**Product:** a hydraulic crawler chassis on two steel tracks, sold without engine or pump.

**Who needs it and why**
- Builders of drilling rigs and special vehicles want a travel base that they can bolt under their own machine.
- About 100 a year.

**What it must do**
- Carry a 16 t host machine.
- Pull with 150 kN, both tracks together.
- Travel at 2.5 km/h.
- Stand loaded on a 25° slope with the oil off.
- Press on the ground with no more than 150 kPa on average, loaded.
- Survive a 40 mm stone carried in between track and wheel.

**Size and mass**
- At most 3,200 mm long, 2,500 mm wide and 750 mm high.
- Mounting surface no higher than 450 mm.
- At least 200 mm of ground clearance between the tracks.
- At most 3.5 t bare, liftable by crane.

**Fits to the host**
- Twelve M24 bolts in two rows 900 mm apart, six to a row at 168 mm. Each may be 30 mm off along the row.
- Oil for each side: 350 bar and 140 L/min, plus a 30 bar pilot line.
- Host hoses arrive at the rear, between the tracks. Each side has two G3/4 working lines, a G3/8 drain and a G1/4 pilot, to ISO 228.

**Environment and upkeep**
- Outdoors in mud, water and stones.
- Track tension is reset from outside by one person with hand tools, until the track has stretched by 2%.
- The wheels that carry and guide the track need no regular greasing.

The designer's answer:

## Loads

I expect 3.1 t bare, so the loaded machine weighs (16 + 3.1) × 9.81 = 187 kN.

- **Bottom rollers:** 15.6 kN each on twelve. One roller on a stone may take a whole side, 94 kN.
- **Side push in a turn:** at a grip of 0.7, one end of a track gives 0.7 × 187 / 4 = 33 kN.
- **Pull:** 75 kN a track at a sprocket pitch radius of 261 mm asks for 19.6 kNm.

## Layout

| Choice | Taken | Alternative | Why it loses |
|---|---|---|---|
| Deck | between the tracks, top at 392 mm | over the tracks | the tracks reach 670 mm; the limit is 450 |
| Shoe width | 460 mm | 400 mm | bares a 28 mm strip beside each track, where the end plate stands at 178 mm and the drive housing at 147; the limit is 200 |
| Gearing | two planetary stages, 43.7:1 | one stage, 10:1 | needs about 390 cc; the 126 mm barrel grows to some 196 mm, which leaves only 25 mm a side for brake and housing in the drive's 246 mm pilot |
| Idler support | grease cylinder on springs | rigid screw | only stretching steel would make room for a stone |

The shoes lie flat over 1,770 mm, which gives 115 kPa. The gauge is 1,800 mm.

## Deck and crossbeams

Two 150 × 150 × 10 crossbeams join the side frames. Each end carries 39.2 kN of payload, 515 mm from the track's centre: 20.2 kNm on 227 cm³, or 89 MPa. If uneven ground puts everything on one beam, it is 178 MPa.

The 12 mm deck cannot span the 1,140 mm between them. Six bolt loads of 13.1 kN make 12.5 kNm, and the 375 mm strip beside the deck's opening, less a 26 mm slot, would see about 1,490 MPa. A 120 × 80 × 6 stringer beside each bolt row sees about 185 MPa.

## Track and wheels

Each track has 40 links of 154 mm pitch. The sprocket has 21 teeth and the bushes use every second gap, so an odd count brings every gap into use. Rollers stand 290 mm apart. At 308 mm, two pitches, all six would cross a joint together.

Bottom rollers and idlers run on bronze bushes in oil behind metal face seals. The carrier roller takes only the upper run and has a lip seal.

## Drive, and the bracket that holds it

I buy the drive complete. Its 103 cc motor gives 575 Nm at 350 bar. Through 43.7:1 at 90% that is 22.6 kNm; I rate it at 22.5, or 86 kN a track. Forward, the reliefs open at 370 bar and cap it at 24 kNm, or 92 kN; in reverse they open at 305 bar, which leaves 19.8 kNm, or 76 kN. The left drive is the right one turned over, so I order each set for its side. At 140 L/min the sprocket turns at 31 rpm, and 10.5 links a turn give 3.0 km/h.

Sixteen M16 screws on a 280 mm circle hold it. At 110 kN each and a friction of 0.15 they carry 37 kNm.

On 25° each brake must hold 10.3 kNm, which is 236 Nm at the motor. At a friction of 0.1 on a 78 mm radius, six faces need about 5 kN of spring for that. The 30 bar pilot can lift 18 kN.

The chain pulls 90 mm outboard of the drive plate's mid-thickness. Alone, the 25 mm plate would see 275 MPa from a stall and 349 MPa from the side push. Two 25 mm ribs and a rolled shroud therefore stiffen it.

## Tension and recoil in one line

In reverse the idler takes twice the chain's pull. Two nested springs are preloaded to 147 kN and add 1.09 kN/mm. They give 50 mm and reach 201 kN at the stop.

At the rated pull, 172 kN on the idler, they would leave a stone only 27 mm in reverse. That is why the reliefs open at 305 bar there: the springs then give (2 × 76 − 147) / 1.09 = 5 mm, which leaves 45 for the stone. With 5% more pull only 38 would be left, and with 5% less the tracks miss their 150 kN, so pull and recoil must both be measured in reverse.

A preload of 172 kN would allow the rated pull in reverse, but then the stop comes at 227 kN. The 30 mm bulkhead, near 330 MPa at 201 kN if only the side walls hold it, would on the same working pass its 345 MPa yield.

The springs' axis lies 21 mm above the idler's. On the same axis they would run 9 mm into the rollers; now they clear them by 12 mm and the roof by 8. The offset tips the idler's slide blocks: 201 × 21 / 215 = 20 kN at each end when the springs reach their stop. The push rod is hinged in its yoke, so the rails take this and the rod does not bend.

The 90 mm grease cylinder sees 316 bar at the stop. It can push the idler 80 mm forward, enough for 2.6% of stretch, and lets it back 80 mm for fitting a chain.

## Materials and processes at 100 a year

| Pieces | Material | Process | What it asks of the shape |
|---|---|---|---|
| Deck, walls, webs, ribs, roof | S355 | laser-cut, roof bent | flat outlines |
| Bulkhead, yoke | S355 | plasma-cut; flame-cut | machining only at the yoke's fits |
| Crossbeams, stringers, rails | S355 | sawn stock | plain lengths |
| Links (16,000 a year) | 42CrMo4 | drop forged, rails hardened | 5° draft, stock on rail and foot |
| Shoes | 23MnB4 | hot-rolled profile, cut and punched | one section throughout, tapered grousers |
| Roller halves, collars | C45 | drop forged, turned | shell split at its waist, then welded |
| Sprocket, idler | 42CrMo4 | sand cast, milled | 2° draft |
| Roller and idler shafts, track pins, tie rod | 42CrMo4 | turned | round, few steps |
| Track bushes | 16MnCr5 | turned, case hardened | ground outside |
| Roller and idler bushes | phosphor bronze | turned | oil grooves |
| Recoil springs | spring steel | hot-coiled | ground ends |
| Rubbing bars | wear steel, 450 HB | sawn | sloped ends |

Drives, face seals, hose ends, lashing rings and fasteners are bought.

## Hoses

Four hoses a side leave the drive forward, pass a rubber-edged window and end at a port block beside the deck's rear notch. Their bends are 120 and 70 mm in radius. The host's hoses screw into the block's other face. There is no wiring.

## Assembly and service

1. Weld each drive bracket and mill its seat, then weld it to its side beam.
2. Join the beams with crossbeams, stringers and deck; paint.
3. Bolt on the rollers, drives and sprockets.
4. At the bench, screw each tie rod into its cylinder, compress the springs on it, add the idler, and slide the whole in from the front.
5. Fit carrier rollers, hoses and covers.
6. Draw each chain round with the idler set back, and close it with one master pin.

With the machine jacked up and the track slack, a roller comes off with four bolts. The springs stay captive on their rod when the tensioner comes out.

## Check

| Target | Verdict |
|---|---|
| 16 t payload | to be tested; about 185 MPa in the stringers with the load centred |
| 150 kN pull | met at the sprockets forward, 172 kN; not shown in reverse, where 152 kN rests on an assumed 90% efficiency and must be measured; missed on ground with a grip of 0.7, which holds only 131 kN (150 kN needs 0.80) |
| 2.5 km/h | met, 2.9 km/h with 5% leakage |
| Hold on 25° | brake to be tested; missed by the bracket that carries it, which is too thin for hard turns |
| 150 kPa | met, 115 kPa |
| 40 mm stone | room met driving forward, 50 mm of recoil; 45 mm in reverse by the sum above, to be measured; the frame's strength is to be tested |
| Length, width, height | met: 2,900 mm (2,980 with a worn chain) of 3,200, 2,260 of 2,500 and about 670 of 750 |
| Mounting surface | met, 392 mm of 450 |
| 200 mm clearance | met, 230 mm under the crossbeams; the end plate and drive housing, which hang lower, lie over the shoes |
| 3.5 t, crane lift | 3.1 t estimated, to be weighed; if only two of the four 5 t rings bear, with slings at 45°, each takes 3.5 / 2 / cos 45° = 2.5 t, but they are sold for lashing, so I must order a type approved for lifting too; the shoes overhang the rings by 61 mm, so the slings need a spreader beam wider than the tracks |
| Host bolts | met, slots allow 33 mm each way for the 30 asked |
| Host oil lines | met, all four ports on each side |
| Tension from outside | met: a cover with two bolts, then a grease gun |
| 2% stretch | met, 2.6% |
| No greasing, in mud and water | to be tested in both; the carrier roller's lip seal is the weakest |

What must change:

- In a hard turn I estimate up to 317 MPa in the drive ribs and 342 MPa at the shroud's edge, against yields of 345 and 355. Strain gauges must confirm this. The bracket also carries the brake, and a crack could set a parked machine rolling: ribs and shroud must become thicker, by how much a fatigue sum for turning must show.

A question for the buyer: even at 3.5 t bare, a grip of 0.7 holds only (16 + 3.5) × 9.81 × 0.7 = 134 kN. Are 150 kN at the sprockets enough?

Weak spots that are still open:

- With a fully worn chain the slide blocks stand 77 mm out of their rails, and the end load rises from 20 to 31 kN. The rails and their welds must be worked out for that; if they fail, the blocks must become longer.
- Past the recoil stop, a shock goes straight into the frame, where the bulkhead has only some 15 MPa left. It must become thicker, unless a sum that counts roof and strips as supports shows enough reserve.

The model that follows still lacks the thicker bracket. I won't release it until it has that and both weak spots are settled.

design.py (build123d, millimetres) builds the pieces and their assembly, and ends with product, the parts list, where each made piece names the folder of its shop programs. Its other words: bodies: what moves as one, the first standing still; joins: how the copies of a body hold; joints: a tree, each at 0 in the pose drawn; stops: copies that meet at the end of a range; loops: pins that close a linkage; couples: gears, screws, belts and cables; followers: pushed along until they touch; rolls: how it runs on the floor; springs: their two ends; cables: drawn only; order: each copy with the way it comes from, and how far; show: about six seconds of the product at work; along: threaded on before the wire is fixed; carries: the load of its use; yearly: how many are made in a year; spec: the ratings, loads, sizes and flows of such a product; drives: what moves each axis; tools: tool points with their payload. Part 1 of 4:

FILE: design.py
"""Hydraulic steel track chassis, 16 t class: two crawler side frames joined by a low deck.

X runs forward from the sprocket axis, Y to the left, Z up from the floor.
In the names of sizes, W is the distance outboard of a track's centre plane.
"""
import math
from collections import namedtuple
from functools import cache

from build123d import *


# ---- Layout
GAUGE = 1800
RIGHT, LEFT = -1, 1
SIDES = (RIGHT, LEFT)
SPROCKET_Z = 332
IDLER_X, IDLER_Z = 2262, 330
CARRIER_X, CARRIER_Z = 1077, 528
ROLLERS, ROLLER_FIRST, ROLLER_STEP = 6, 430, 290
ROLLER_XS = [ROLLER_FIRST + k * ROLLER_STEP for k in range(ROLLERS)]
LEAD = 1  # lead-in chamfer of bores and shaft ends
CLEAR_M10, CLEAR_M12, CLEAR_M16 = 11, 13.5, 17.5
SPRING_PIN_D, SPRING_PIN_L = 8, 60

# ---- Track section: x from the bush to the pin, y toward the rail, z across
PITCH, LINKS = 154, 40
RAIL, FOOT = 40, 32  # pin line to rail, and to shoe
LINK_IN, LINK_SPLIT_IN, LINK_SPLIT_OUT, LINK_OUT = 22, 42, 44, 63.5
LINK_BOSS_R, LINK_NOSE = 30, 14  # the rail runs so far past a joint
LINK_BODY, LINK_HEEL, LINK_HEEL_Y = 39, 30, -11  # from a joint to the full-width body, and to its heel round the bolt
LINK_DRAFT, LINK_STOCK, LINK_CORNER = 5, 3, 5
WINDOW_L, WINDOW_H, WINDOW_R, WINDOW_OFF, NUT_SEAT = 32, 34, 2.5, 26, 16  # a window's end keeps its nut from turning
PIN_D, PIN_HALF, PIN_LEAD, BUSH_D, BUSH_BORE, CHAIN_PRESS = 28, 65, 0.5, 42, 28.4, 0.08
SEAL_POCKET_D, SEAL_POCKET_Z, JOINT_PLAY, BUSH_NOSE_D, BUSH_NOSE, BUSH_NOSE_R = 43, 50, 0.5, 35, 3.5, 0.8  # the bush ends in the outer link's counterbore
CHAIN_SEAL_BORE, CHAIN_SEAL_H, CHAIN_SEAL_LIP = 35.4, 4.6, 2
BUSH_HALF = SEAL_POCKET_Z - JOINT_PLAY / 2
BUSH_SHOULDER = BUSH_HALF - BUSH_NOSE
MASTER_WAIST_D, MASTER_WAIST_HALF, MASTER_DIMPLE_D = 27.9, 47, 8
SHOE_W, SHOE_T, SHOE_HEEL, GROUSER_H, GROUSER_OFF = 460, 8, 9, 18, 61  # the shoes reach under the low end plate and drive housing
GROUSER_TIPS, GROUSER_FLARE, GROUSER_ROOT_R, GROUSER_TIP_R = (11, 8, 11), 2, 4, 2
SHOE_LIP = [(149, -40), (157, -32), (171.5, -27), (173, -20), (155, -25), (147, -32)]
NOTCH_X, NOTCH_IN, NOTCH_OUT, NOTCH_R = 146, 19, 67, 6
SHOE_BOLT_D, SHOE_HOLE_D, SHOE_BOLT_L, SHOE_BOLT_AF, SHOE_NUT_AF, SHOE_NUT_H = 14, 14.5, 40, 21, 22, 14
BOLT_ALONG, BOLT_ACROSS, PAD_HOLE_Z = 57, (73, 89), 165
LINK_HOLES = [(PITCH / 2 + way * BOLT_ALONG / 2, across / 2) for way, across in zip((-1, 1), BOLT_ACROSS)]
SHOE_BOLTS = [(x, way * z) for x, z in LINK_HOLES for way in (1, -1)]
PAD_HOLES = [(x, way * PAD_HOLE_Z) for x, _ in LINK_HOLES for way in (1, -1)]
PIN_LINE_Z = FOOT + SHOE_T + GROUSER_H

# ---- Sprocket: the bushes lie in every second gap
TEETH = 21
LINK_TURN = 720 / TEETH
PITCH_R = PITCH / 2 / math.sin(math.radians(LINK_TURN / 2))
SPROCKET_R, TOOTH_HALF, TOOTH_TIP_HALF, TOOTH_TAPER_R, GAP_R, GAP_FLANK, CAST_DRAFT = 272, 18, 13, 250, 22, 38, 2
SPROCKET_WEB_HALF, SPROCKET_SPOT, SPROCKET_WEB_R, SPROCKET_RIM_R, SPROCKET_PILOT = 10, 3, 206, 220, 324
SPROCKET_BOLTS, SPROCKET_PCD, BOLT_RING_D, BOLT_RING_T = 15, 364, 408, 6

# ---- Bottom roller, and the axle that it and the idler have in two sizes. Insides
ROLLER_TREAD_D, ROLLER_FLANGE_D, ROLLER_WAIST_D, ROLLER_FILLET, ROLLER_SEAM = 130, 152, 114, 2, 5
ROLLER_WAIST_HALF, ROLLER_TREAD_HALF, ROLLER_FLANGE_W, HUB_HALF = 12, 67, 72, 80
ROLLER_Z = PIN_LINE_Z + RAIL + ROLLER_TREAD_D / 2
OIL_ROOM_D, OIL_ROOM_HALF, PILOT_RING_BORE, PILOT_RING_HALF, PILOT_RING_PRESS = 84, 20, 78, 19.8, 0.08
Axle = namedtuple("Axle", "d hub_bore bush_end thrust_d seal_bore seal_d groove_d pin_l")
ROLLER_AXLE = Axle(d=42, hub_bore=50, bush_end=22, thrust_d=66, seal_bore=69, seal_d=92, groove_d=37, pin_l=SPRING_PIN_L)
IDLER_AXLE = Axle(d=60, hub_bore=70, bush_end=10, thrust_d=80, seal_bore=83, seal_d=106, groove_d=55, pin_l=90)  # in reverse it takes twice the chain's pull
BUSH_PRESS, BUSH_GROOVE_W, BUSH_GROOVE_DEPTH, AXLE_PLAY, AXLE_HALF, END_PLAY = 0.1, 4, 1, 0.06, 135, 0.5
FACE_SEAL_DEPTH, SEAL_GAP, SEAL_RAMP, SEAL_LIP, SEAL_LIP_L, SEAL_RELIEF, SEAL_LEAD = 12, 2, 10, 0.3, 1.5, 1, 0.7  # housing of a toric face seal
SEAL_RING_L, SEAL_RING_FLANGE, TORIC_CORD, TORIC_SQUEEZED, TORIC_DEPTH = 11, 2.5, 6.5, 5.3, 6
AXLE_PIN_W, O_RING_W, O_RING_CORD, O_GROOVE_L = 120, 103, 3, 4
OIL_OFF, OIL_D, OIL_DEPTH, OIL_OUT_D, PLUG_D, PLUG_L, PLUG_THREAD = 12, 6, 60, 4, 10, 8, 10
COLLAR_IN, COLLAR_STEP, COLLAR_BOSS_D, COLLAR_TOP, COLLAR_FOOT, COLLAR_HALF, COLLAR_HUMP = HUB_HALF + SEAL_GAP, 99, 108, 35, 22, 72, 34
COLLAR_BOLT_X, COLLAR_DRAFT, COLLAR_STOCK, COLLAR_CORNER, COLLAR_SEAT_X, COLLAR_RELIEF = 52, 5, 4.5, 7, 36, 1

# ---- Idler
IDLER_R, IDLER_HALF, IDLER_RIM_R = 215, 62, 196
IDLER_GUIDE_R, IDLER_GUIDE_HALF, IDLER_GUIDE_EDGE = 229, 19, 4  # it stays 4.5 clear of a straight chain's bushes, for the wear of rail and tread
IDLER_WEB_HALF, IDLER_HUB_R, IDLER_HOLE_D, IDLER_PCD = 10, 66, 44, 260
BLOCK_BACK, BLOCK_FRONT, BLOCK_H, BLOCK_CORNER = 160, 60, 120, 5
YOKE_T, YOKE_IN, YOKE_OUT, YOKE_FOOT, YOKE_FOOT_OUT, YOKE_THROAT, YOKE_BACK = 70, 70, 100, 25, 134, 250, 370
YOKE_NOSE, YOKE_NOSE_L, YOKE_BOLT_W, YOKE_THREAD, YOKE_SOCKET, YOKE_SOCKET_D = 50, 60, 120, 24, 60, 52
YOKE_PIN_D, YOKE_PIN_AT, YOKE_PIN_PRESS, YOKE_PIN_PLAY = 35, 32, 0.06, 0.1
YOKE_PIN_X = YOKE_PIN_AT - YOKE_BACK

# ---- Tensioner, along X behind the idler
THRUST_RISE = 21  # its axis lies above the idler's, so that the springs are 12 clear of the bottom rollers and 8 of the roof
THRUST_Z = IDLER_Z + THRUST_RISE
ADJUST, TAKE_UP, RECOIL = 80, 80, 50  # back from a new chain, to fit it; forward, for 2.6% of wear; and under shock
# Two nested springs of opposite hand, the inner guided in the outer, give 1.09 kN/mm (hot-coiled, G 78.5 GPa): 147 kN as fitted, 0.8 of the
# loaded machine's weight, and 201 kN at the stop, where they bear 743 and 804 MPa, within EN 13906-1. In reverse the idler takes twice the
# chain's pull, which the reliefs hold to 152 kN there: that uses 5 of the recoil
SPRING_WIRE, SPRING_D, SPRING_COILS, SPRING_L, SPRING_SET = 45, 225, 8.5, 570, 132
INNER_SPRING_WIRE, INNER_SPRING_D, INNER_SPRING_COILS, INNER_SPRING_SET = 26, 130, 14.5, 144
SEAT_T, SEAT_SPIGOT_D, SEAT_SPIGOT, SEAT_PILOT_D, SEAT_PILOT, SEAT_BORE = 20, 133, 25, 70, 10, 37
BULKHEAD_X, BULKHEAD_T, BULKHEAD_HOLE, THICK_PLATE = 515, 30, 72, 25
SPRING_X = BULKHEAD_X + BULKHEAD_T + SEAT_T
GUIDE_X = SPRING_X + SPRING_L
INNER_SPRING_X, INNER_SPRING_L = SPRING_X + SEAT_SPIGOT, SPRING_L - SEAT_SPIGOT - THICK_PLATE  # between the seat's spigot and the centring ring
GUIDE_W, GUIDE_EAR_H, GUIDE_SHOULDER, GUIDE_CROWN_W, CYLINDER_X = 228, 50, 15, 50, GUIDE_X + THICK_PLATE
TIE_AF, TIE_THREAD_D, TIE_PITCH, TIE_THREAD_L, TIE_ENGAGED, TIE_NUT_H, TIE_NUT_AF = 50, 36, 3, 60, 36, 36, 55
TIE_END_D, TIE_NOSE, TIE_TAIL, TIE_SPARE = 28, 18, 22, 14  # both ends are plain; so much thread stands out behind the nut
TIE_SOCKET_AF, TIE_SOCKET, TIE_PILOT_D, TIE_PILOT = 14, 16, 14.5, 19
TIE_GROOVE_D, TIE_GROOVE_W, TIE_LOCK_Z, TIE_LOCK_OFF, TIE_LOCK_L, NUT_PIN_GAP, NUT_PIN_L = 20, 8.5, 44, 14.2, 100, 1, 50
TIE_NUT_X = SPRING_X - SEAT_T - SEAT_PILOT
TIE_X = TIE_NUT_X - TIE_NUT_H - TIE_SPARE - TIE_TAIL
NUT_PIN_Z = TIE_TAIL + TIE_SPARE - NUT_PIN_GAP - SPRING_PIN_D / 2
TIE_STEPS = (SPRING_X + SEAT_SPIGOT + RECOIL - TIE_X, GUIDE_X - THICK_PLATE - TIE_X, CYLINDER_X + TIE_ENGAGED + TIE_NOSE - TIE_X)
CYLINDER_D, CYLINDER_BORE, CYLINDER_BASE, CYLINDER_THREAD, CYLINDER_DRILLED = 115, 90, 90, 39, 57
GLAND_D, GLAND_PITCH, GLAND_THREAD, GLAND_RELIEF, GLAND_NOSE, GLAND_FLANGE, GLAND_PLAY = 95, 2, 22, 4, 38, 14, 0.1
GLAND_BUSH_D, GLAND_BUSH_L, WIPER_D, WIPER_SEAT, WIPER_H, SPANNER_PCD, SPANNER_HOLE = 55, 30, 60, 7, 10, 90, 8
MOUTH_THREAD, MOUTH_CORE, MOUTH_LEAD = 24, 29, 35  # depths of the thread, its run-out and the cup's lead-in of 15 degrees
VALVE_Z, VALVE_FLAT, VALVE_FLAT_ZS, VALVE_D, VALVE_STUD, VALVE_THREAD, GREASE_WAY, GREASE_WELL_D = 72, 53, (34, 88), 16, 16, 19, 8, 25
PISTON_PLAY, PISTON_L, PISTON_SOCKET = 0.3, 85, 50
CUP_Z, CUP_GROOVE, CUP_H, CUP_ROOT_D, CUP_FLARE, WEAR_ZS, WEAR_L, WEAR_ROOT_D = 10, 8, 7, 80, 0.5, (26, 66), 10, 87
CYLINDER_L = CYLINDER_BASE + ADJUST + PISTON_L + TAKE_UP + GLAND_NOSE
PISTON_X = CYLINDER_X + CYLINDER_BASE + ADJUST
ROD_D, ROD_PLAY, ROD_LEAD, ROD_PIN, ROD_PIN_L, ROD_EYE = 50, 0.1, 5, 16, 70, 26
ROD_X = PISTON_X + PISTON_L - PISTON_SOCKET
ROD_L = IDLER_X + YOKE_PIN_X + ROD_EYE - ROD_X

# ---- Side frame
PLATE, INNER_WALL = 10, 16  # the inner wall takes the crossbeams' moments
BEAM_X0, BEAM_X1, BEAM_HALF, WALL_TOP = 347, 2325, 150, 441
BEAM_IN = BEAM_HALF - PLATE
STRIP_Z, STRIP_T, STRIP_IN, STRIP_OUT = ROLLER_Z + COLLAR_TOP, 20, 101, 165
WALL_Z = STRIP_Z + STRIP_T
ROOF_SLOPE, ROOF_FLAT, ROOF_BEND_R = 20, 61, 25
ROOF_TAN, ROOF_COS, ROOF_SIN = (f(math.radians(ROOF_SLOPE)) for f in (math.tan, math.cos, math.sin))
ROOF_LEG = (BEAM_HALF - ROOF_FLAT - ROOF_BEND_R * ROOF_SIN) / ROOF_COS
ROOF_Z = WALL_TOP + ROOF_LEG * ROOF_SIN + ROOF_BEND_R * (1 - ROOF_COS)  # underside of the flat
FORK_X, FORK_EDGE, FORK_CORNER = 1925, 22, 18  # the idler's opening; its edge is measured down the slope
FORK_COLLAR_X0, FORK_COLLAR_X1, FORK_COLLAR_LEG, FORK_COLLAR_CUT = 1830, 2060, 66, 60
DIAPHRAGM_X, CHEEK_X, DIAPHRAGM_PLAY, DIAPHRAGM_GAP = 1765, 1890, 3, 90  # behind the front crossbeam's two webs
RAIL_X, RAIL_W, RAIL_T, GUIDE_RAIL_X, GUIDE_RAIL_L = CHEEK_X + THICK_PLATE, 40, 25, 1050, 150
UPPER_RAIL = 30  # square, so that the springs pass it on their way in
RAIL_PLAY = 2  # on every side of the idler's blocks and of the guide plate, for the fork is as welded; the rails are greased
RAIL_L, RAIL_OFF, BLOCK_OUT = BEAM_X1 - RAIL_X, BLOCK_H / 2 + RAIL_PLAY, BEAM_IN - RAIL_PLAY
WEB_W, UPPER_WEB_W, LOWER_WEB_X = 106, 110, 1945  # webs close each rail into a box with wall and roof or strip; the lower begins past the roller's bolt
FORK_TIE_BACK, FORK_TIE_FRONT = [(1945, 58), (1960, 68)], [(2120, 92), (2040, 72), (1998, 72), (1976, 24)]  # (x, W) along its edges
END_PLATE_X, END_PLATE_IN, END_PLATE_Z = BEAM_X0 - THICK_PLATE, 228, 178
END_PLATE_EDGE, END_PLATE_TOP, END_PLATE_FLAT = 466, 494, 75
HOSE_W, HOSE_Z, HOSE_WINDOW, HOSE_WINDOW_R, HOSE_GUARD_T = -191, 305, (42, 150), 12, 3  # the window leaves 14 for the inner wall's weld
DRIVE_PLATE_W, DRIVE_PLATE_R, DRIVE_PLATE_NECK = -78, 197, 145
DRIVE_PILOT, DRIVE_SEAT_D, DRIVE_SEAT, DRIVE_BOLTS, DRIVE_PCD = 246, 316, 2, 16, 280
DRIVE_SEAT_W = DRIVE_PLATE_W - DRIVE_SEAT
RIB_T, DRIVE_RIB, DRIVE_RIB_R, DRIVE_RIB_OUT = 12, 150, 150, 138
DRIVE_RIB_T = THICK_PLATE  # the chain pulls outboard of the drive plate, and the two ribs take that moment and the side load of a turn
DRIVE_RIB_Z = DRIVE_RIB_OUT - DRIVE_RIB_T / 2
DRIVE_RIB_SNIPE = 25  # the rib's corner clears the seam of drive plate and end plate, whose bead fills the gap
SHROUD_R, SHROUD_T, SHROUD_W, SHROUD_NECK = 185, 6, 107, 128
SHROUD_SLOPE = math.degrees(math.asin(SHROUD_R / math.hypot(END_PLATE_X, SHROUD_NECK)) - math.atan2(SHROUD_NECK, END_PLATE_X))
SHROUD_LEG = math.sqrt(END_PLATE_X**2 + SHROUD_NECK**2 - SHROUD_R**2)
COVER_W, COVER_T, COVER_INSET = DRIVE_PLATE_W - THICK_PLATE - SHROUD_W, 4, 2
LUG_L, LUG_W, LUG_HOLE, LUG_ANGLE, LUG_ALONG = 36, 26, 23, 135, 245
ACCESS_X, ACCESS_Z, ACCESS_L, ACCESS_H, ACCESS_BOLTS, ACCESS_COVER = CYLINDER_X + VALVE_Z, 340, 130, 70, 198, (240, 110, 4)
DOUBLER_X, DOUBLER_L, DOUBLER_HALF, DOUBLER_Z, DOUBLER_NOTCH, DOUBLER_NOSE, DOUBLER_TIP = 1940, 375, 78, 335, 75, 88, 14
GUARD_X, GUARD_L, GUARD_H, GUARD_R, GUARD_RIB_XS, GUARD_RIB = 1995, 275, 96, 30, (2108, 2222), (46, 84)
RUB_BAR_L, RUB_BAR_H, RUB_BAR_T, RUB_BAR_Z = 270, 40, 25, 86  # 12.5 beside the links, 12 below their rails and 46 over the shoes
RUB_BAR_LEAD, RUB_BAR_RAMP = 45, 30
POST_IN, POST_T, POST_W, POST_TOP, POST_SHOULDER, POST_EAR = 85, 40, 70, 52, 19, 20
POST_SLIT, POST_SCREW_Z, POST_SEAT_R = 3, 35, 5
RING_XS, RING_Z, RING_STAND, RING_BAR, RING_HALF, RING_DROP, RING_CORNER = (490, 1778), 402, 19, 20, 50, 135, 18
SADDLE_W, SADDLE_R, SADDLE_PAD, SADDLE_DROP = 62, 20, 7, 76
SIGN_T, SIGN_AT, SIGN_SIZE, GREASE_SIGN, HOOK_SIGN_D, HOOK_SIGN_XS, HOOK_SIGN_Z = 0.5, (780, 343), (197, 139), (123, 84), 60, (390, 1931), 335

# ---- Carrier roller
CARRIER_D, CARRIER_HALF, CARRIER_BORE, CARRIER_POCKET_D, CARRIER_SEAL, CARRIER_POCKET = 84, 68, 39, 52, 8, 15
STUB_D, STUB_PLAY, STUB_COLLAR_D, STUB_GAP, STUB_THREAD, CARRIER_BUSH_L, CARRIER_BUSH_WS = 35, 0.04, 62, 2, 24, 30, (-56, 19)
STUB_END = CARRIER_HALF - CARRIER_POCKET + END_PLAY / 2
RETAINER_D, RETAINER_T, CAP_T, CAP_BOSS_D, CAP_BOSS, CAP_PCD, CAP_THREAD = 46, 5, 6, 50, 6, 68, 12
CAP_SPIGOT = CARRIER_POCKET - RETAINER_T - END_PLAY  # the bronze washer takes the thrust both ways, in oil, between the pocket's floor and this spigot
CAP_SPIGOT_R, CAP_RECESS_D, CAP_HOLE_D = (CARRIER_POCKET_D - 0.1) / 2, 30, 6.6
LIP_D = 35  # shaft diameter
LIP_OD = 52  # outer diameter, of the housing's bore
LIP_W = 7  # width
LIP_DUST = 1  # dust lips: 0 for type A, 1 for type AS

# ---- Platform
CROSSBEAM_XS, CROSSBEAM, CROSSBEAM_WALL, CROSSBEAM_TOP = (560, 1850), 150, 10, 380
CROSSBEAM_L = GAUGE - 2 * (BEAM_IN + INNER_WALL)
STRINGER_W, STRINGER_WALL, STRINGER_Y = 80, 6, 385  # close beside the host's bolts
STRINGER_H = 120  # its lower flange meets the crossbeam's flat, above the round corner, and is welded there with both webs
STRINGER_L = CROSSBEAM_XS[1] - CROSSBEAM_XS[0] - CROSSBEAM
GUSSET, GUSSET_Z = (150, 150), 262
DECK_X = sum(CROSSBEAM_XS) / 2
DECK_L, DECK_W, DECK_T, DECK_CORNER, DECK_OPENING, DECK_NOTCH = 1700, 1120, 12, 15, (1010, 370), 145
SLOTS, SLOT_STEP, SLOT_Y, SLOT_SIZE = 6, 168, 450, (90, 26)  # for the host's M24 bolts
EDGE_HOLE_XS, EDGE_HOLE_Y = (395, 725, 1350, 1590, 2015), 535  # for the M12 bolts of its guards
PORT_BLOCK, PORT_BLOCK_Y, PORT_BLOCK_X = (110, 146, 36), 215, CROSSBEAM_XS[0] - CROSSBEAM / 2
WORK_PORT, SERVICE_PORT, PILOT_PORT = (26.44, 1.814), (16.66, 1.337), (13.16, 1.337)  # G3/4, G3/8 for the case drain and G1/4 for the brake, ISO 228
SPOT_DS, SPOT_DEPTH = {WORK_PORT: 42, SERVICE_PORT: 28, PILOT_PORT: 25}, 1  # sealing faces, ISO 1179-1
# From the top down, on both sides alike: case drain, reverse, forward, brake pilot
PORTS = [(76, SERVICE_PORT), (28, WORK_PORT), (-28, WORK_PORT), (-78, PILOT_PORT)]  # a spanner's jaw goes between the nuts
BLOCK_PORTS = [(-93, 56, SERVICE_PORT), (-43, 27, WORK_PORT), (-43, -27, WORK_PORT), (-93, -56, PILOT_PORT)]  # staggered, for a spanner
PORT_FACE_Y = PORT_BLOCK_Y + PORT_BLOCK[2] / 2 - SPOT_DEPTH
HOSE_END_L, HOSE_DS, STUD_LS = 70, {WORK_PORT: 27, SERVICE_PORT: 17, PILOT_PORT: 14}, {WORK_PORT: 16, SERVICE_PORT: 12, PILOT_PORT: 12}

# ---- Travel drive, along W
SPINDLE_BACK, SPINDLE_FLANGE_D, SPINDLE_FACE, SPINDLE_END, JOURNAL_D = -125, 310, -56, 42, 200
HUB_BEARING_D, HUB_BEARING_B, HUB_BEARING_WS, HUB_FLANGE_D, HUB_FLANGE_W, HUB_END = 250, 24, (-40, 28), 396, -34, 36
DRUM_D, DRUM_END, DRUM_COVER, DRUM_SCREWS, DRUM_PCD, DRUM_PLUG_R = 305, 146, 19, 12, 282, 100
DRUM_DOWELS, DOWEL_D, DOWEL_L = 6, 12, 40  # they carry the ring gear's torque into the hub
Stage = namedtuple("Stage", "module sun planet ring planets w0 w1 plates")
STAGES = FIRST, SECOND = Stage(2.5, 12, 45, 102, 3, 118, 144, (5, 4)), Stage(4, 17, 23, 63, 4, 51, 106, (7.5, 5))
PRESSURE_ANGLE, BACKLASH, PLANET_PLAY, PLANET_PIN_D, PLANET_BORE, CARRIER_PLATE_R = 25, 0.2, 0.5, 50, 60, 116
RING_STEP_W, SPLINE_MODULE, SPLINE_TEETH, SPLINE_W, SPLINE_BORE = 112, 3, 52, 20, 120
SECOND_RATIO = -SECOND.ring / SECOND.sun
DRIVE_RATIO = SECOND_RATIO - FIRST.ring / FIRST.sun * (1 - SECOND_RATIO)
MOTOR_PISTONS, MOTOR_PISTON_D, MOTOR_PISTON_L, MOTOR_PCD, SWASH, SWASH_W = 9, 21, 60, 91, 20, -18  # 103 cc a turn
BARREL_D, BARREL_WS, MOTOR_ROOM_D, MOTOR_WALL, BRAKE_ROOM_D, BRAKE_W, BRAKE_DISCS, BRAKE_T = 126, (-122, -44), 150, 8, 186, -70, 3, 3
BRAKE_STEP_D, BRAKE_STEP_W, BRAKE_SPRING_H, BRAKE_WAY_D, BRAKE_WAY_AT = 206, -101, 10, 4, (70, -83)
VALVE_BLOCK, VALVE_CORNER, VALVE_FLANGE, VALVE_PORT_W, KIDNEY_W, KIDNEY_SPAN = (170, 190, 62), 8, 15, -174, 10, 154
PORT_WS, PORT_DEPTH, DRAIN_WAY_X, PILOT_WAY_X = {WORK_PORT: VALVE_PORT_W, SERVICE_PORT: -186, PILOT_PORT: -158}, 20, 40, 56
SPARE_PORTS = [(-v, port) for v, port in PORTS if port != WORK_PORT]  # the left drive is the right one turned over, so it has drain and pilot twice; these are plugged


# ======== Shapes that several pieces use

def outline(points, corner=0, plane=Plane.XY):
    with BuildSketch(plane) as sketch:
        Polygon(*points, align=None)
        if corner:
            fillet(sketch.vertices(), corner)
    return sketch.sketch


def turned(profile):
    """The body that a profile of (radius, z) sweeps about Z."""
    with BuildPart() as body:
        revolve(outline(profile, plane=Plane.XZ), Axis.Z)
    return body.part


def both_ways(half):
    """A profile's half at +z, followed by its mirror image."""
    return half + [(r, -z) for r, z in reversed(half)]


def ring(bore, outside, z0, z1):
    return turned([(bore / 2, z0), (outside / 2, z0), (outside / 2, z1), (bore / 2, z1)])


def rod(d, at, along, length):
    return Solid.make_cylinder(d / 2, length, Plane(at, z_dir=along))


def hexagon(across, z0, z1):
    with BuildPart() as prism:
        with BuildSketch(Plane.XY.offset(z0)):
            RegularPolygon(across / 2, 6, major_radius=False)
        extrude(amount=z1 - z0)
    return prism.part


def tapped(d, pitch, at, along, depth):
    """A blind thread, with its core hole three pitches deeper."""
    return rod(d, at, along, depth) + rod(d - pitch, at, along, depth + 3 * pitch)


def on_circle(pcd, count, first=90):
    turns = [math.radians(first + 360 * k / count) for k in range(count)]
    return [(pcd / 2 * math.cos(a), pcd / 2 * math.sin(a)) for a in turns]


def teardrop(r, length, neck):
    """A circle with tangents forward to a straight end, 2 x neck high."""
    a = math.atan2(neck, length) + math.acos(r / math.hypot(length, neck))
    x, y = r * math.cos(a), r * math.sin(a)
    with BuildSketch() as sketch:
        with BuildLine():
            Polyline((x, y), (length, neck), (length, -neck), (x, -y))
            ThreePointArc((x, -y), (-r, 0), (x, y))
        make_face()
    return sketch.sketch


SPROCKET_HOLES = on_circle(SPROCKET_PCD, SPROCKET_BOLTS)
DRIVE_HOLES = on_circle(DRIVE_PCD, DRIVE_BOLTS, 180 / DRIVE_BOLTS)
DRUM_HOLES = on_circle(DRUM_PCD, DRUM_SCREWS, 180 / DRUM_SCREWS)
DOWEL_HOLES = on_circle(DRUM_PCD, DRUM_DOWELS, 0)
CAP_HOLES = on_circle(CAP_PCD, 3)
IDLER_HOLES = on_circle(IDLER_PCD, 6, 0)


# ======== Track

def link_outline(end):
    """The forged outline of the bush half (end 0) or the pin half (end 1), at the parting."""
    top, bottom, far, heel = RAIL + LINK_STOCK, -FOOT - LINK_STOCK, PITCH - LINK_BODY, PITCH - LINK_HEEL
    upper, lower = Vector(-LINK_BOSS_R, 0).rotate(Axis.Z, -25), Vector(0, -LINK_BOSS_R).rotate(Axis.Z, -10)
    with BuildSketch() as sketch:
        with BuildLine():
            Polyline(upper, (-LINK_NOSE + 1, top), (far, top), (far, LINK_HEEL_Y), (heel, -NUT_SEAT), (heel, bottom),
                     (LINK_HEEL - 3, bottom), (LINK_NOSE, -LINK_BOSS_R), (0, -LINK_BOSS_R))
            ThreePointArc((0, -LINK_BOSS_R), lower, upper)
        make_face()
        fillet(sketch.vertices().filter_by(lambda v: v.Y == top), LINK_CORNER)
        if end:
            mirror(about=Plane.YZ.offset(PITCH / 2), mode=Mode.REPLACE)
    return Face(sketch.face().outer_wire()) if sketch.face().normal_at().Z > 0 else -sketch.face()


def link_windows(shrink=0):
    with BuildSketch() as sketch:
        with Locations(*[(PITCH / 2 + way * WINDOW_OFF, WINDOW_H / 2 - NUT_SEAT) for way in (-1, 1)]):
            RectangleRounded(WINDOW_L - 2 * shrink, WINDOW_H - 2 * shrink, WINDOW_R + shrink)
    return sketch.sketch


@cache
def link_forging():
    """The bush half lies inboard of the pin half, so that one link's end fits between the next one's."""
    bush_half, pin_half = link_outline(0), link_outline(1)
    with BuildPart() as forging:
        for half, parting, side in ((bush_half, LINK_SPLIT_IN, LINK_IN), (pin_half, LINK_SPLIT_OUT, LINK_OUT)):
            drafted = half.outer_wire().offset_2d(-abs(side - parting) * math.tan(math.radians(LINK_DRAFT)), Kind.INTERSECTION)
            loft([half.moved(Pos(Z=parting)), Face(drafted).moved(Pos(Z=side))], ruled=True)
        extrude((bush_half & pin_half).moved(Pos(Z=LINK_SPLIT_IN)), LINK_SPLIT_OUT - LINK_SPLIT_IN, dir=(0, 0, 1))
    return forging.part


@cache
def make_left_link():
    with BuildPart() as link:
        add(link_forging())
        split(bisect_by=Plane.ZX.offset(RAIL), keep=Keep.BOTTOM)
        split(bisect_by=Plane.ZX.offset(-FOOT), keep=Keep.TOP)
        extrude(link_windows(), LINK_OUT, mode=Mode.SUBTRACT)
        r = BUSH_D / 2
        add(turned([(0, LINK_IN), (r + LEAD, LINK_IN), (r, LINK_IN + LEAD), (r, LINK_SPLIT_IN), (0, LINK_SPLIT_IN)]), mode=Mode.SUBTRACT)
        r, pocket = PIN_D / 2, SEAL_POCKET_D / 2
        with Locations((PITCH, 0)):
            add(turned([(0, LINK_SPLIT_OUT), (pocket, LINK_SPLIT_OUT), (pocket, SEAL_POCKET_Z), (r + PIN_LEAD, SEAL_POCKET_Z),
                        (r, SEAL_POCKET_Z + PIN_LEAD), (r, LINK_OUT), (0, LINK_OUT)]), mode=Mode.SUBTRACT)
        add([rod(SHOE_HOLE_D, (x, -FOOT, z), (0, 1, 0), FOOT) for x, z in LINK_HOLES], mode=Mode.SUBTRACT)
    return link.part


def make_right_link():
    with BuildPart() as link:
        add(mirror(make_left_link(), Plane.XY, mode=Mode.PRIVATE))
    return link.part


def shoe_section():
    sole, tip = -FOOT - SHOE_T, -PIN_LINE_Z
    points = [(SHOE_HEEL - 1, -FOOT)]
    for k, width in enumerate(GROUSER_TIPS):
        x, half = PITCH / 2 + (k - 1) * GROUSER_OFF, width / 2
        points += [(x - half - GROUSER_FLARE, sole)] * bool(k) + [(x - half, tip), (x + half, tip), (x + half + GROUSER_FLARE, sole)]
    with BuildSketch() as section:
        Polygon(*points, *SHOE_LIP, align=None)
        fillet(section.vertices().filter_by(lambda v: v.Y == sole and v.X < PITCH / 2 + GROUSER_OFF), GROUSER_ROOT_R)
        fillet(section.vertices().filter_by(lambda v: v.Y == tip), GROUSER_TIP_R)
    return section.sketch


def make_shoe():
    with BuildPart() as shoe:
        extrude(shoe_section(), SHOE_W / 2, both=True)
        with BuildSketch(Plane.XZ):  # the lip is notched where the links' bosses turn
            with Locations(*[(NOTCH_X, way * (NOTCH_IN + NOTCH_OUT) / 2) for way in (1, -1)]):
                RectangleRounded(PITCH, NOTCH_OUT - NOTCH_IN, NOTCH_R, align=(Align.MIN, Align.CENTER))
            with Locations(*SHOE_BOLTS, *PAD_HOLES):
                Circle(SHOE_HOLE_D / 2)
        extrude(amount=PIN_LINE_Z, mode=Mode.SUBTRACT)
    return shoe.part


PIN_R, BUSH_R = (PIN_D + CHAIN_PRESS) / 2, (BUSH_D + CHAIN_PRESS) / 2


def make_track_pin():
    with BuildPart() as pin:
        Cylinder(PIN_R, 2 * PIN_HALF)
        chamfer(pin.edges().filter_by(GeomType.CIRCLE), 1.5 * LEAD)
    return pin.part


def make_master_pin():
    # It is as long and as tight in the links as the others. Its waist is eased for the portable pin press, and a dimple marks each end
    waist, dimple, edge = MASTER_WAIST_D / 2, MASTER_DIMPLE_D / 2, 1.5 * LEAD
    with BuildPart() as pin:
        add(turned(both_ways([(0, PIN_HALF - dimple), (dimple, PIN_HALF), (PIN_R - edge, PIN_HALF), (PIN_R, PIN_HALF - edge),
                              (PIN_R, MASTER_WAIST_HALF + LEAD), (waist, MASTER_WAIST_HALF)])))
    return pin.part


def bush_end(r):
    """From the outside over the shoulder for the seal's lip to the nose, which takes the side load on the counterbore's floor, in grease."""
    return [(r, BUSH_SHOULDER - LEAD), (r - LEAD, BUSH_SHOULDER), (BUSH_NOSE_D / 2, BUSH_SHOULDER), (BUSH_NOSE_D / 2, BUSH_HALF), (BUSH_BORE / 2, BUSH_HALF)]


def nose_roots(body):
    return body.edges().filter_by(GeomType.CIRCLE).filter_by(lambda e: abs(e.radius - BUSH_NOSE_D / 2) + abs(abs(e.arc_center.Z) - BUSH_SHOULDER) < 0.01)


def make_track_bush():
    with BuildPart() as bush:
        add(turned(both_ways(bush_end(BUSH_R))))
        fillet(nose_roots(bush), BUSH_NOSE_R)
    return bush.part


def make_master_bush():
    # It ends flush with its links, so that the chain's two ends slide into each other
    with BuildPart() as bush:
        Cylinder(BUSH_R, 2 * LINK_SPLIT_IN)
        chamfer(bush.edges().filter_by(GeomType.CIRCLE), LEAD)
        Hole(BUSH_BORE / 2)
    return bush.part


def make_master_spacer():
    # It stands for the bush's end at the master joint, and covers the seal while the chain is closed
    r = BUSH_D / 2
    with BuildPart() as spacer:
        add(turned([(BUSH_BORE / 2, LINK_SPLIT_IN), (r - 1.5 * LEAD, LINK_SPLIT_IN), (r, LINK_SPLIT_IN + 1.5 * LEAD), *bush_end(r)]))
        fillet(nose_roots(spacer), BUSH_NOSE_R)
    return spacer.part


def make_chain_seal():
    """It is drawn free, its back on z = 0. The bush's shoulder presses its lip in by 0.85."""
    r, bore, tip = SEAL_POCKET_D / 2, CHAIN_SEAL_BORE / 2, -CHAIN_SEAL_H
    return turned([(bore, 0), (bore, tip + CHAIN_SEAL_LIP), (bore + 0.7, tip), (r - CHAIN_SEAL_LIP, tip), (r, tip + CHAIN_SEAL_LIP), (r, 0)])


def make_track_nut():
    with BuildPart() as nut:
        Box(SHOE_NUT_AF, SHOE_NUT_AF, SHOE_NUT_H, align=(Align.CENTER, Align.CENTER, Align.MIN))
        Hole(SHOE_BOLT_D / 2)
    return nut.part


# ======== Wheels

def sprocket_profile(bore=SPROCKET_PILOT / 2, web=SPROCKET_WEB_HALF):
    cast = SPROCKET_WEB_HALF + SPROCKET_SPOT
    seat = [(bore, web), (SPROCKET_WEB_R, web), (SPROCKET_WEB_R, cast)] if web < cast else [(bore, cast)]
    return seat + [(SPROCKET_WEB_R + 5, cast), (SPROCKET_RIM_R, TOOTH_HALF), (TOOTH_TAPER_R, TOOTH_HALF), (SPROCKET_R, TOOTH_TIP_HALF)]


@cache
def tooth_gap():
    """One gap on +X; it widens toward both faces by the casting's draft."""
    sections, a = [], math.radians(GAP_FLANK)
    for z in (-TOOTH_HALF - 1, 0, TOOTH_HALF + 1):
        r = GAP_R + abs(z) * math.tan(math.radians(CAST_DRAFT))
        x, y, reach = PITCH_R - r * math.sin(a), r * math.cos(a), 38
        with BuildSketch(Plane.XY.offset(z)) as section:
            with BuildLine():
                tip = (x + reach * math.cos(a), y + reach * math.sin(a))
                Polyline((x, y), tip, (tip[0], -tip[1]), (x, -y))
                ThreePointArc((x, -y), (PITCH_R - r, 0), (x, y))
            make_face()
        sections.append(section.sketch.face())
    return Solid.make_loft([s.outer_wire() for s in sections], ruled=True)


def toothed(half_profile):
    """The wheel of that section, with its rim drafted from the middle and its gaps."""
    crown = (SPROCKET_R + TOOTH_TIP_HALF * math.tan(math.radians(CAST_DRAFT)), 0)
    with BuildPart() as wheel:
        add(turned(half_profile + [crown] + [(r, -z) for r, z in reversed(half_profile)]))
        with PolarLocations(0, TEETH, 90):
            add(tooth_gap(), mode=Mode.SUBTRACT)
    return wheel.part


def make_sprocket():
    with BuildPart() as sprocket:
        add(toothed(sprocket_profile()))
        chamfer(sprocket.edges().filter_by(GeomType.CIRCLE).filter_by(lambda e: abs(e.radius - SPROCKET_PILOT / 2) < 0.01), LEAD)
        with Locations(*SPROCKET_HOLES):
            Hole(CLEAR_M16 / 2)
    return sprocket.part


def make_bolt_ring():
    with BuildPart() as plate:
        with BuildSketch():
            Circle(BOLT_RING_D / 2)
            Circle(SPROCKET_PILOT / 2 + 0.5, mode=Mode.SUBTRACT)
            with Locations(*SPROCKET_HOLES):
                Circle(CLEAR_M16 / 2, mode=Mode.SUBTRACT)
        extrude(amount=BOLT_RING_T)
    return plate.part


SEAL_FLOOR = HUB_HALF - FACE_SEAL_DEPTH
ROLLER_OUTSIDE = [(ROLLER_FLANGE_D / 2 - 2, HUB_HALF), (ROLLER_FLANGE_D / 2, HUB_HALF - 2), (ROLLER_FLANGE_D / 2, ROLLER_FLANGE_W),
                  (ROLLER_TREAD_D / 2, ROLLER_TREAD_HALF), (ROLLER_TREAD_D / 2, ROLLER_WAIST_HALF + 8), (ROLLER_WAIST_D / 2, ROLLER_WAIST_HALF),
                  (ROLLER_WAIST_D / 2, ROLLER_SEAM * 0.6), (ROLLER_WAIST_D / 2 - ROLLER_SEAM, 0)]


def ramp_r(axle, depth):
    """The radius of a face seal's housing, so deep under its mouth."""
    return axle.seal_d / 2 - (depth - SEAL_LIP_L - SEAL_RELIEF) * math.tan(math.radians(SEAL_RAMP))


def seal_housing(axle):
    """(radius, depth) from the floor up the ramp that loads the toric ring, and over the lip that keeps it in."""
    r, lip = axle.seal_d / 2, axle.seal_d / 2 - SEAL_LIP
    return [(ramp_r(axle, FACE_SEAL_DEPTH), FACE_SEAL_DEPTH), (r, SEAL_LIP_L + SEAL_RELIEF), (r, SEAL_LIP_L), (lip, SEAL_LIP_L), (lip, SEAL_LEAD), (lip + SEAL_LEAD, 0)]


def hub_inside(axle):
    """The profile from the bush's seat out through the seal's housing."""
    bore = axle.hub_bore / 2
    return [(bore, SEAL_FLOOR - LEAD), (bore + LEAD, SEAL_FLOOR)] + [(r, HUB_HALF - depth) for r, depth in seal_housing(axle)]


OIL_ROOM = [(OIL_ROOM_D / 2 + LEAD, 0), (OIL_ROOM_D / 2, LEAD), (OIL_ROOM_D / 2, OIL_ROOM_HALF)]


def make_roller_half():
    # Two halves are pressed on a pilot ring in the oil chamber until they meet at the waist, and are MAG welded in the vee between them
    with BuildPart() as shell:
        add(turned(OIL_ROOM + [(ROLLER_AXLE.hub_bore / 2, OIL_ROOM_HALF)] + hub_inside(ROLLER_AXLE) + ROLLER_OUTSIDE))
        fillet(shell.edges().filter_by(GeomType.CIRCLE).filter_by(lambda e: round(e.arc_center.Z) == ROLLER_TREAD_HALF and e.radius > ROLLER_WAIST_D / 2), ROLLER_FILLET)
    return shell.part


PILOT_RING_R = (OIL_ROOM_D + PILOT_RING_PRESS) / 2


def make_pilot_ring():
    with BuildPart() as pilot:
        Cylinder(PILOT_RING_R, 2 * PILOT_RING_HALF)
        chamfer(pilot.edges().filter_by(GeomType.CIRCLE), 1.5 * LEAD)
        Hole(PILOT_RING_BORE / 2)
    return pilot.part


def axle_shaft(axle):
    r, root = (axle.d - AXLE_PLAY) / 2, axle.groove_d / 2
    with BuildPart() as shaft:
        groove = [(r, O_RING_W + O_GROOVE_L / 2), (root, O_RING_W + O_GROOVE_L / 2), (root, O_RING_W - O_GROOVE_L / 2), (r, O_RING_W - O_GROOVE_L / 2)]
        add(turned(both_ways([(0, AXLE_HALF), (r - LEAD, AXLE_HALF), (r, AXLE_HALF - 2 * LEAD), *groove])))
        add([rod(SPRING_PIN_D, (0, -axle.d, way * AXLE_PIN_W), (0, 1, 0), 2 * axle.d) for way in (1, -1)], mode=Mode.SUBTRACT)
        mouth = (OIL_OFF, 0, AXLE_HALF)  # oil is filled here, and comes out at the thrust face
        add([tapped(PLUG_D, 1, mouth, (0, 0, -1), PLUG_THREAD), rod(OIL_D, mouth, (0, 0, -1), OIL_DEPTH),
             rod(OIL_OUT_D, (OIL_OFF, 0, COLLAR_IN), (1, 0, 0), axle.d)], mode=Mode.SUBTRACT)
    return shaft.part


def make_roller_shaft():
    return axle_shaft(ROLLER_AXLE)


def make_idler_shaft():
    return axle_shaft(IDLER_AXLE)


BUSH_TOP = COLLAR_IN - END_PLAY / 2


def bush_radii(axle):
    """Bore and seat before fitting: pressed in with retaining compound, the bore closes to the axle's size."""
    return (axle.d + BUSH_PRESS) / 2, (axle.hub_bore + BUSH_PRESS) / 2


def axle_bush(axle):
    """Its flange takes the side thrust on the nose of the collar or slide block, and is pressed onto its seat by it."""
    (bore, seat), flange, end = bush_radii(axle), axle.thrust_d / 2, axle.bush_end
    with BuildPart() as bush:
        add(turned([(bore + LEAD / 2, end), (seat - LEAD / 2, end), (seat, end + LEAD), (seat, SEAL_FLOOR), (flange, SEAL_FLOOR),
                    (flange, BUSH_TOP), (bore, BUSH_TOP), (bore, end + LEAD / 2)]))
        Box(bore + BUSH_GROOVE_DEPTH, BUSH_GROOVE_W, BUSH_TOP, align=(Align.MIN, Align.CENTER, Align.MIN), mode=Mode.SUBTRACT)  # the oil's way along the journal
        add(rod(2 * BUSH_GROOVE_W, (-axle.d, 0, BUSH_TOP + BUSH_GROOVE_W - BUSH_GROOVE_DEPTH), (1, 0, 0), 2 * axle.d), mode=Mode.SUBTRACT)  # and across the flange
    return bush.part


def make_roller_bush():
    return axle_bush(ROLLER_AXLE)


def make_idler_bush():
    return axle_bush(IDLER_AXLE)


def axle_seat(axle, outer_face):
    """The shaft's bore in a collar or slide block, and the seal's housing round the nose that takes the thrust."""
    r = axle.d / 2
    bore = turned([(0, COLLAR_IN), (r + LEAD, COLLAR_IN), (r, COLLAR_IN + LEAD), (r, outer_face), (0, outer_face)])
    groove = [(axle.thrust_d / 2, 0), (axle.thrust_d / 2, FACE_SEAL_DEPTH), *seal_housing(axle)]
    return [bore, turned([(r, COLLAR_IN + depth) for r, depth in groove])]


@cache
def collar_forging():
    top, seat = COLLAR_TOP + COLLAR_STOCK, COLLAR_TOP - COLLAR_FOOT - COLLAR_STOCK
    half = [(COLLAR_HALF, top), (COLLAR_HALF, seat), (COLLAR_HUMP, seat), (COLLAR_HUMP, -COLLAR_HUMP / 2), (COLLAR_HUMP / 2, -COLLAR_HUMP)]
    block = outline([(-x, y) for x, y in half] + half[::-1], COLLAR_CORNER, Plane.XY.offset(COLLAR_STEP))
    with BuildPart() as forging:
        extrude(block, AXLE_HALF - COLLAR_STEP, taper=COLLAR_DRAFT)
        with BuildSketch(Plane.XY.offset(COLLAR_STEP).reverse()):
            Circle(COLLAR_BOSS_D / 2)
        extrude(amount=COLLAR_STEP - COLLAR_IN, taper=COLLAR_DRAFT)
    return forging.part


def make_roller_collar():
    with BuildPart() as collar:
        add(collar_forging())
        with BuildSketch(Plane.XY.offset(COLLAR_STEP - COLLAR_RELIEF)):  # the mounting face, and the seats of the bolts' heads
            with Locations((0, COLLAR_TOP)):
                Rectangle(3 * COLLAR_HALF, COLLAR_TOP, align=(Align.CENTER, Align.MIN))
        extrude(amount=AXLE_HALF, mode=Mode.SUBTRACT)
        add([rod(2 * (COLLAR_BOLT_X - COLLAR_SEAT_X), (way * COLLAR_BOLT_X, COLLAR_TOP - COLLAR_FOOT, AXLE_PIN_W), (0, -1, 0), COLLAR_HALF)
             for way in (1, -1)], mode=Mode.SUBTRACT)
        add(axle_seat(ROLLER_AXLE, AXLE_HALF), mode=Mode.SUBTRACT)
        add([rod(d, (x, COLLAR_TOP, AXLE_PIN_W), (0, -1, 0), 2 * COLLAR_HALF)
             for x, d in ((-COLLAR_BOLT_X, CLEAR_M16), (0, SPRING_PIN_D), (COLLAR_BOLT_X, CLEAR_M16))], mode=Mode.SUBTRACT)
    return collar.part


def idler_casting(stock=0):
    """Hub, web and rim, solid at the hub; stock lies on the treads and the hub's faces."""
    slope = math.tan(math.radians(CAST_DRAFT))
    tread = IDLER_R + stock
    half = [(0, HUB_HALF + stock), (IDLER_HUB_R - 3, HUB_HALF + stock), (IDLER_HUB_R, IDLER_WEB_HALF + 16), (IDLER_HUB_R + 16, IDLER_WEB_HALF),
            (IDLER_RIM_R - 20, IDLER_WEB_HALF), (IDLER_RIM_R - 3, IDLER_WEB_HALF + 17), (IDLER_RIM_R, IDLER_HALF), (tread, IDLER_HALF),
            (tread + bool(stock) * (IDLER_HALF - IDLER_GUIDE_HALF) * slope, IDLER_GUIDE_HALF), (IDLER_GUIDE_R - IDLER_GUIDE_EDGE, IDLER_GUIDE_HALF),
            (IDLER_GUIDE_R, IDLER_GUIDE_HALF - IDLER_GUIDE_EDGE)]
    crown = (IDLER_GUIDE_R + (IDLER_GUIDE_HALF - IDLER_GUIDE_EDGE) * slope, 0)
    return turned(half + [crown] + [(r, -z) for r, z in reversed(half)])


def make_idler():
    with BuildPart() as idler:
        add(idler_casting())
        add(turned(both_ways([(0, HUB_HALF)] + hub_inside(IDLER_AXLE)[::-1])), mode=Mode.SUBTRACT)
        with Locations(*IDLER_HOLES):
            Hole(IDLER_HOLE_D / 2)
    return idler.part


def make_carrier_roller():
    r, pocket, bore = CARRIER_D / 2, CARRIER_POCKET_D / 2, CARRIER_BORE / 2
    inner, outer = CARRIER_SEAL - CARRIER_HALF, CARRIER_HALF - CARRIER_POCKET
    with BuildPart() as roller:
        add(turned([(pocket + LEAD, -CARRIER_HALF), (r - LEAD, -CARRIER_HALF), (r, LEAD - CARRIER_HALF), (r, CARRIER_HALF - LEAD),
                    (r - LEAD, CARRIER_HALF), (pocket + LEAD, CARRIER_HALF), (pocket, CARRIER_HALF - LEAD), (pocket, outer), (bore + LEAD, outer),
                    (bore, outer - LEAD), (bore, inner + LEAD), (bore + LEAD, inner), (pocket, inner), (pocket, LEAD - CARRIER_HALF)]))
        add([tapped(6, 1, (x, y, CARRIER_HALF), (0, 0, -1), CAP_THREAD) for x, y in CAP_HOLES], mode=Mode.SUBTRACT)
    return roller.part


STUB_R, STUB_BACK, STUB_SHOULDER = (STUB_D - STUB_PLAY) / 2, -POST_IN - POST_T, -CARRIER_HALF - STUB_GAP

def make_carrier_shaft():
    with BuildPart() as shaft:
        add(turned([(0, STUB_BACK), (STUB_R - LEAD, STUB_BACK), (STUB_R, STUB_BACK + LEAD), (STUB_R, -POST_IN), (STUB_COLLAR_D / 2, -POST_IN),
                    (STUB_COLLAR_D / 2, STUB_SHOULDER), (STUB_R, STUB_SHOULDER), (STUB_R, STUB_END - 3 * LEAD), (STUB_R - LEAD, STUB_END), (0, STUB_END)]))
        add(tapped(12, 1.75, (0, 0, STUB_END), (0, 0, -1), STUB_THREAD), mode=Mode.SUBTRACT)
    return shaft.part


def make_carrier_washer():
    with BuildPart() as washer:
        Cylinder(RETAINER_D / 2, RETAINER_T, align=(Align.CENTER, Align.CENTER, Align.MIN))
        Hole(CLEAR_M12 / 2)
    return washer.part


def make_carrier_cap():
    r, spigot, recess, boss = CARRIER_D / 2, CAP_SPIGOT_R, CAP_RECESS_D / 2, CAP_BOSS_D / 2
    with BuildPart() as cap:
        add(turned([(0, 0), (recess, 0), (recess, -CAP_SPIGOT), (spigot - LEAD / 2, -CAP_SPIGOT), (spigot, LEAD / 2 - CAP_SPIGOT), (spigot, 0),
                    (r, 0), (r, CAP_T - LEAD), (r - LEAD, CAP_T), (boss, CAP_T), (boss, CAP_T + CAP_BOSS - 2), (boss - 2, CAP_T + CAP_BOSS), (0, CAP_T + CAP_BOSS)]))
        with Locations(*CAP_HOLES):
            Hole(CAP_HOLE_D / 2)
    return cap.part


# ======== Tensioner

BLOCK_HOLE_ZS = [k * 2 * THRUST_RISE for k in (-1, 0, 1)]


def make_slide_block():
    # It fits either side of the idler, turned over: the yoke takes the upper two of its three threads
    with BuildPart() as block:
        with BuildSketch(Plane.XY.offset(COLLAR_IN)) as side:
            with Locations(((BLOCK_FRONT - BLOCK_BACK) / 2, 0)):
                Rectangle(BLOCK_FRONT + BLOCK_BACK, BLOCK_H)
            chamfer(side.vertices().group_by(Axis.X)[0], BLOCK_CORNER)  # its lead between the rails
        extrude(amount=BLOCK_OUT - COLLAR_IN)
        bevel = [(BLOCK_H / 2 - BLOCK_CORNER, BLOCK_OUT), (BLOCK_H / 2, BLOCK_OUT - BLOCK_CORNER), (BLOCK_H / 2, BLOCK_OUT)]
        for way in (1, -1):  # room for the rails' fillet welds
            extrude(outline([(way * y, z) for y, z in bevel], plane=Plane.YZ), BLOCK_BACK, both=True, mode=Mode.SUBTRACT)
        add(axle_seat(IDLER_AXLE, BLOCK_OUT), mode=Mode.SUBTRACT)
        add(rod(SPRING_PIN_D, (0, -BLOCK_H / 2, AXLE_PIN_W), (0, 1, 0), BLOCK_H), mode=Mode.SUBTRACT)
        add([tapped(12, 1.75, (-BLOCK_BACK, z, YOKE_BOLT_W), (1, 0, 0), YOKE_THREAD) for z in BLOCK_HOLE_ZS], mode=Mode.SUBTRACT)
    return block.part


def yoke_outline(stock=0):
    foot, heel = stock - BLOCK_BACK, -BLOCK_BACK - YOKE_FOOT
    half = [(-YOKE_BACK, YOKE_NOSE), (YOKE_NOSE_L - YOKE_BACK, YOKE_NOSE), (-YOKE_THROAT - YOKE_FOOT, YOKE_OUT), (heel, YOKE_OUT), (heel, YOKE_FOOT_OUT),
            (foot, YOKE_FOOT_OUT), (foot, YOKE_IN), (-YOKE_THROAT, YOKE_IN)]
    with BuildSketch() as sketch:
        Polygon(*[(x, -y) for x, y in half], *half[::-1], align=None)
        fillet(sketch.vertices().filter_by(lambda v: -YOKE_BACK < v.X <= -YOKE_THROAT), 20)
        fillet(sketch.vertices().filter_by(lambda v: v.X == -YOKE_BACK or v.X == heel and abs(v.Y) == YOKE_OUT), 6)
    return sketch.sketch


def make_yoke():
    # The push rod is hinged in its socket on a level pin. So the slide blocks take the moment of the raised thrust on their rails
    # (20 kN at each end at the recoil stop), and the rod takes none; the yoke rocks by a degree on the pin, and is drawn fast to the rod
    with BuildPart() as yoke:
        extrude(yoke_outline(), YOKE_T / 2, both=True)
        r = YOKE_SOCKET_D / 2
        with Locations(Plane.YZ.offset(-YOKE_BACK)):
            add(turned([(0, 0), (r + LEAD, 0), (r, LEAD), (r, YOKE_SOCKET), (0, YOKE_SOCKET)]), mode=Mode.SUBTRACT)
        r = YOKE_PIN_D / 2
        with Locations(Plane((YOKE_PIN_X, 0, 0), z_dir=(0, 1, 0))):
            add(turned([(0, -YOKE_NOSE), (r, -YOKE_NOSE), (r, YOKE_NOSE - LEAD), (r + LEAD, YOKE_NOSE), (0, YOKE_NOSE)]), mode=Mode.SUBTRACT)
        add([rod(CLEAR_M12, (-BLOCK_BACK, a * YOKE_BOLT_W, b * THRUST_RISE), (-1, 0, 0), YOKE_FOOT) for a in (1, -1) for b in (1, -1)], mode=Mode.SUBTRACT)
    return yoke.part


YOKE_PIN_R = (YOKE_PIN_D + YOKE_PIN_PRESS) / 2


def make_yoke_pin():
    with BuildPart() as pin:
        Cylinder(YOKE_PIN_R, 2 * YOKE_NOSE)
        chamfer(pin.edges().filter_by(GeomType.CIRCLE), 1.5 * LEAD)
    return pin.part


ROD_R, ROD_EYE_D = (ROD_D - ROD_PLAY) / 2, YOKE_PIN_D + YOKE_PIN_PRESS + YOKE_PIN_PLAY


def make_push_rod():
    # Its ends are tapered to pass the wiper
    with BuildPart() as bar:
        add(turned([(0, 0), (ROD_R - 1.5 * LEAD, 0), (ROD_R, ROD_LEAD), (ROD_R, ROD_L - ROD_LEAD), (ROD_R - 1.5 * LEAD, ROD_L), (0, ROD_L)]))
        add([rod(SPRING_PIN_D, (0, -ROD_D, ROD_PIN), (0, 1, 0), 2 * ROD_D), rod(ROD_EYE_D, (-ROD_D, 0, ROD_L - ROD_EYE), (1, 0, 0), 2 * ROD_D)], mode=Mode.SUBTRACT)
    return bar.part


PISTON_R = (CYLINDER_BORE - PISTON_PLAY) / 2
PISTON_GROOVES = [(CUP_Z, CUP_GROOVE, CUP_ROOT_D)] + [(z, WEAR_L, WEAR_ROOT_D) for z in WEAR_ZS]


def make_piston():
    floor, r = PISTON_L - PISTON_SOCKET, ROD_D / 2
    with BuildPart() as piston:
        add(turned([(0, 0), (PISTON_R - LEAD, 0), (PISTON_R, 3 * LEAD), (PISTON_R, PISTON_L), (r + LEAD, PISTON_L), (r, PISTON_L - LEAD), (r, floor), (0, floor)]))
        add([ring(root, CYLINDER_D, z, z + length) for z, length, root in PISTON_GROOVES], mode=Mode.SUBTRACT)
        add(rod(SPRING_PIN_D, (0, -CYLINDER_BORE, floor + ROD_PIN), (0, 1, 0), 2 * CYLINDER_BORE), mode=Mode.SUBTRACT)
    return piston.part


def make_grease_cylinder():
    r, bore, mouth, core = CYLINDER_D / 2, CYLINDER_BORE / 2, GLAND_D / 2, (GLAND_D - GLAND_PITCH) / 2
    with BuildPart() as cylinder:
        add(turned([(0, 0), (r - LEAD, 0), (r, LEAD), (r, CYLINDER_L - LEAD), (r - LEAD, CYLINDER_L), (mouth + LEAD / 2, CYLINDER_L), (mouth, CYLINDER_L - LEAD / 2),
                    (mouth, CYLINDER_L - MOUTH_THREAD), (core, CYLINDER_L - MOUTH_THREAD), (core, CYLINDER_L - MOUTH_CORE), (bore, CYLINDER_L - MOUTH_LEAD),
                    (bore, CYLINDER_BASE), (0, CYLINDER_BASE)]))
        add([ring(0, TIE_THREAD_D, 0, CYLINDER_THREAD), ring(0, TIE_THREAD_D - TIE_PITCH, 0, CYLINDER_DRILLED)], mode=Mode.SUBTRACT)
        with Locations((VALVE_FLAT, 0, VALVE_FLAT_ZS[0])):  # the valve's seat, and the way from it to the chamber
            Box(r, CYLINDER_D, VALVE_FLAT_ZS[1] - VALVE_FLAT_ZS[0], align=(Align.MIN, Align.CENTER, Align.MIN), mode=Mode.SUBTRACT)
        port = (VALVE_FLAT, 0, VALVE_Z)
        add([tapped(VALVE_D, 1.5, port, (-1, 0, 0), VALVE_THREAD), rod(GREASE_WAY, port, (-1, 0, 0), VALVE_FLAT),
             ring(0, GREASE_WELL_D, VALVE_Z - GREASE_WAY / 2, CYLINDER_BASE)], mode=Mode.SUBTRACT)
        add(rod(SPRING_PIN_D, (r, TIE_LOCK_OFF, TIE_LOCK_Z), (-1, 0, 0), CYLINDER_D), mode=Mode.SUBTRACT)  # for the pin that locks the tie rod
    return cylinder.part


GLAND_OUTSIDE = [((CYLINDER_BORE - GLAND_PLAY) / 2 - LEAD, -GLAND_NOSE), ((CYLINDER_BORE - GLAND_PLAY) / 2, LEAD - GLAND_NOSE), ((CYLINDER_BORE - GLAND_PLAY) / 2, -GLAND_THREAD),
                 (GLAND_D / 2 - LEAD, -GLAND_THREAD), (GLAND_D / 2, LEAD - GLAND_THREAD)]
GLAND_ROOT_D, GLAND_BORE = GLAND_D - 1.5 * GLAND_PITCH, ROD_D + 1
SPANNER_HOLES = on_circle(SPANNER_PCD, 2, 0)
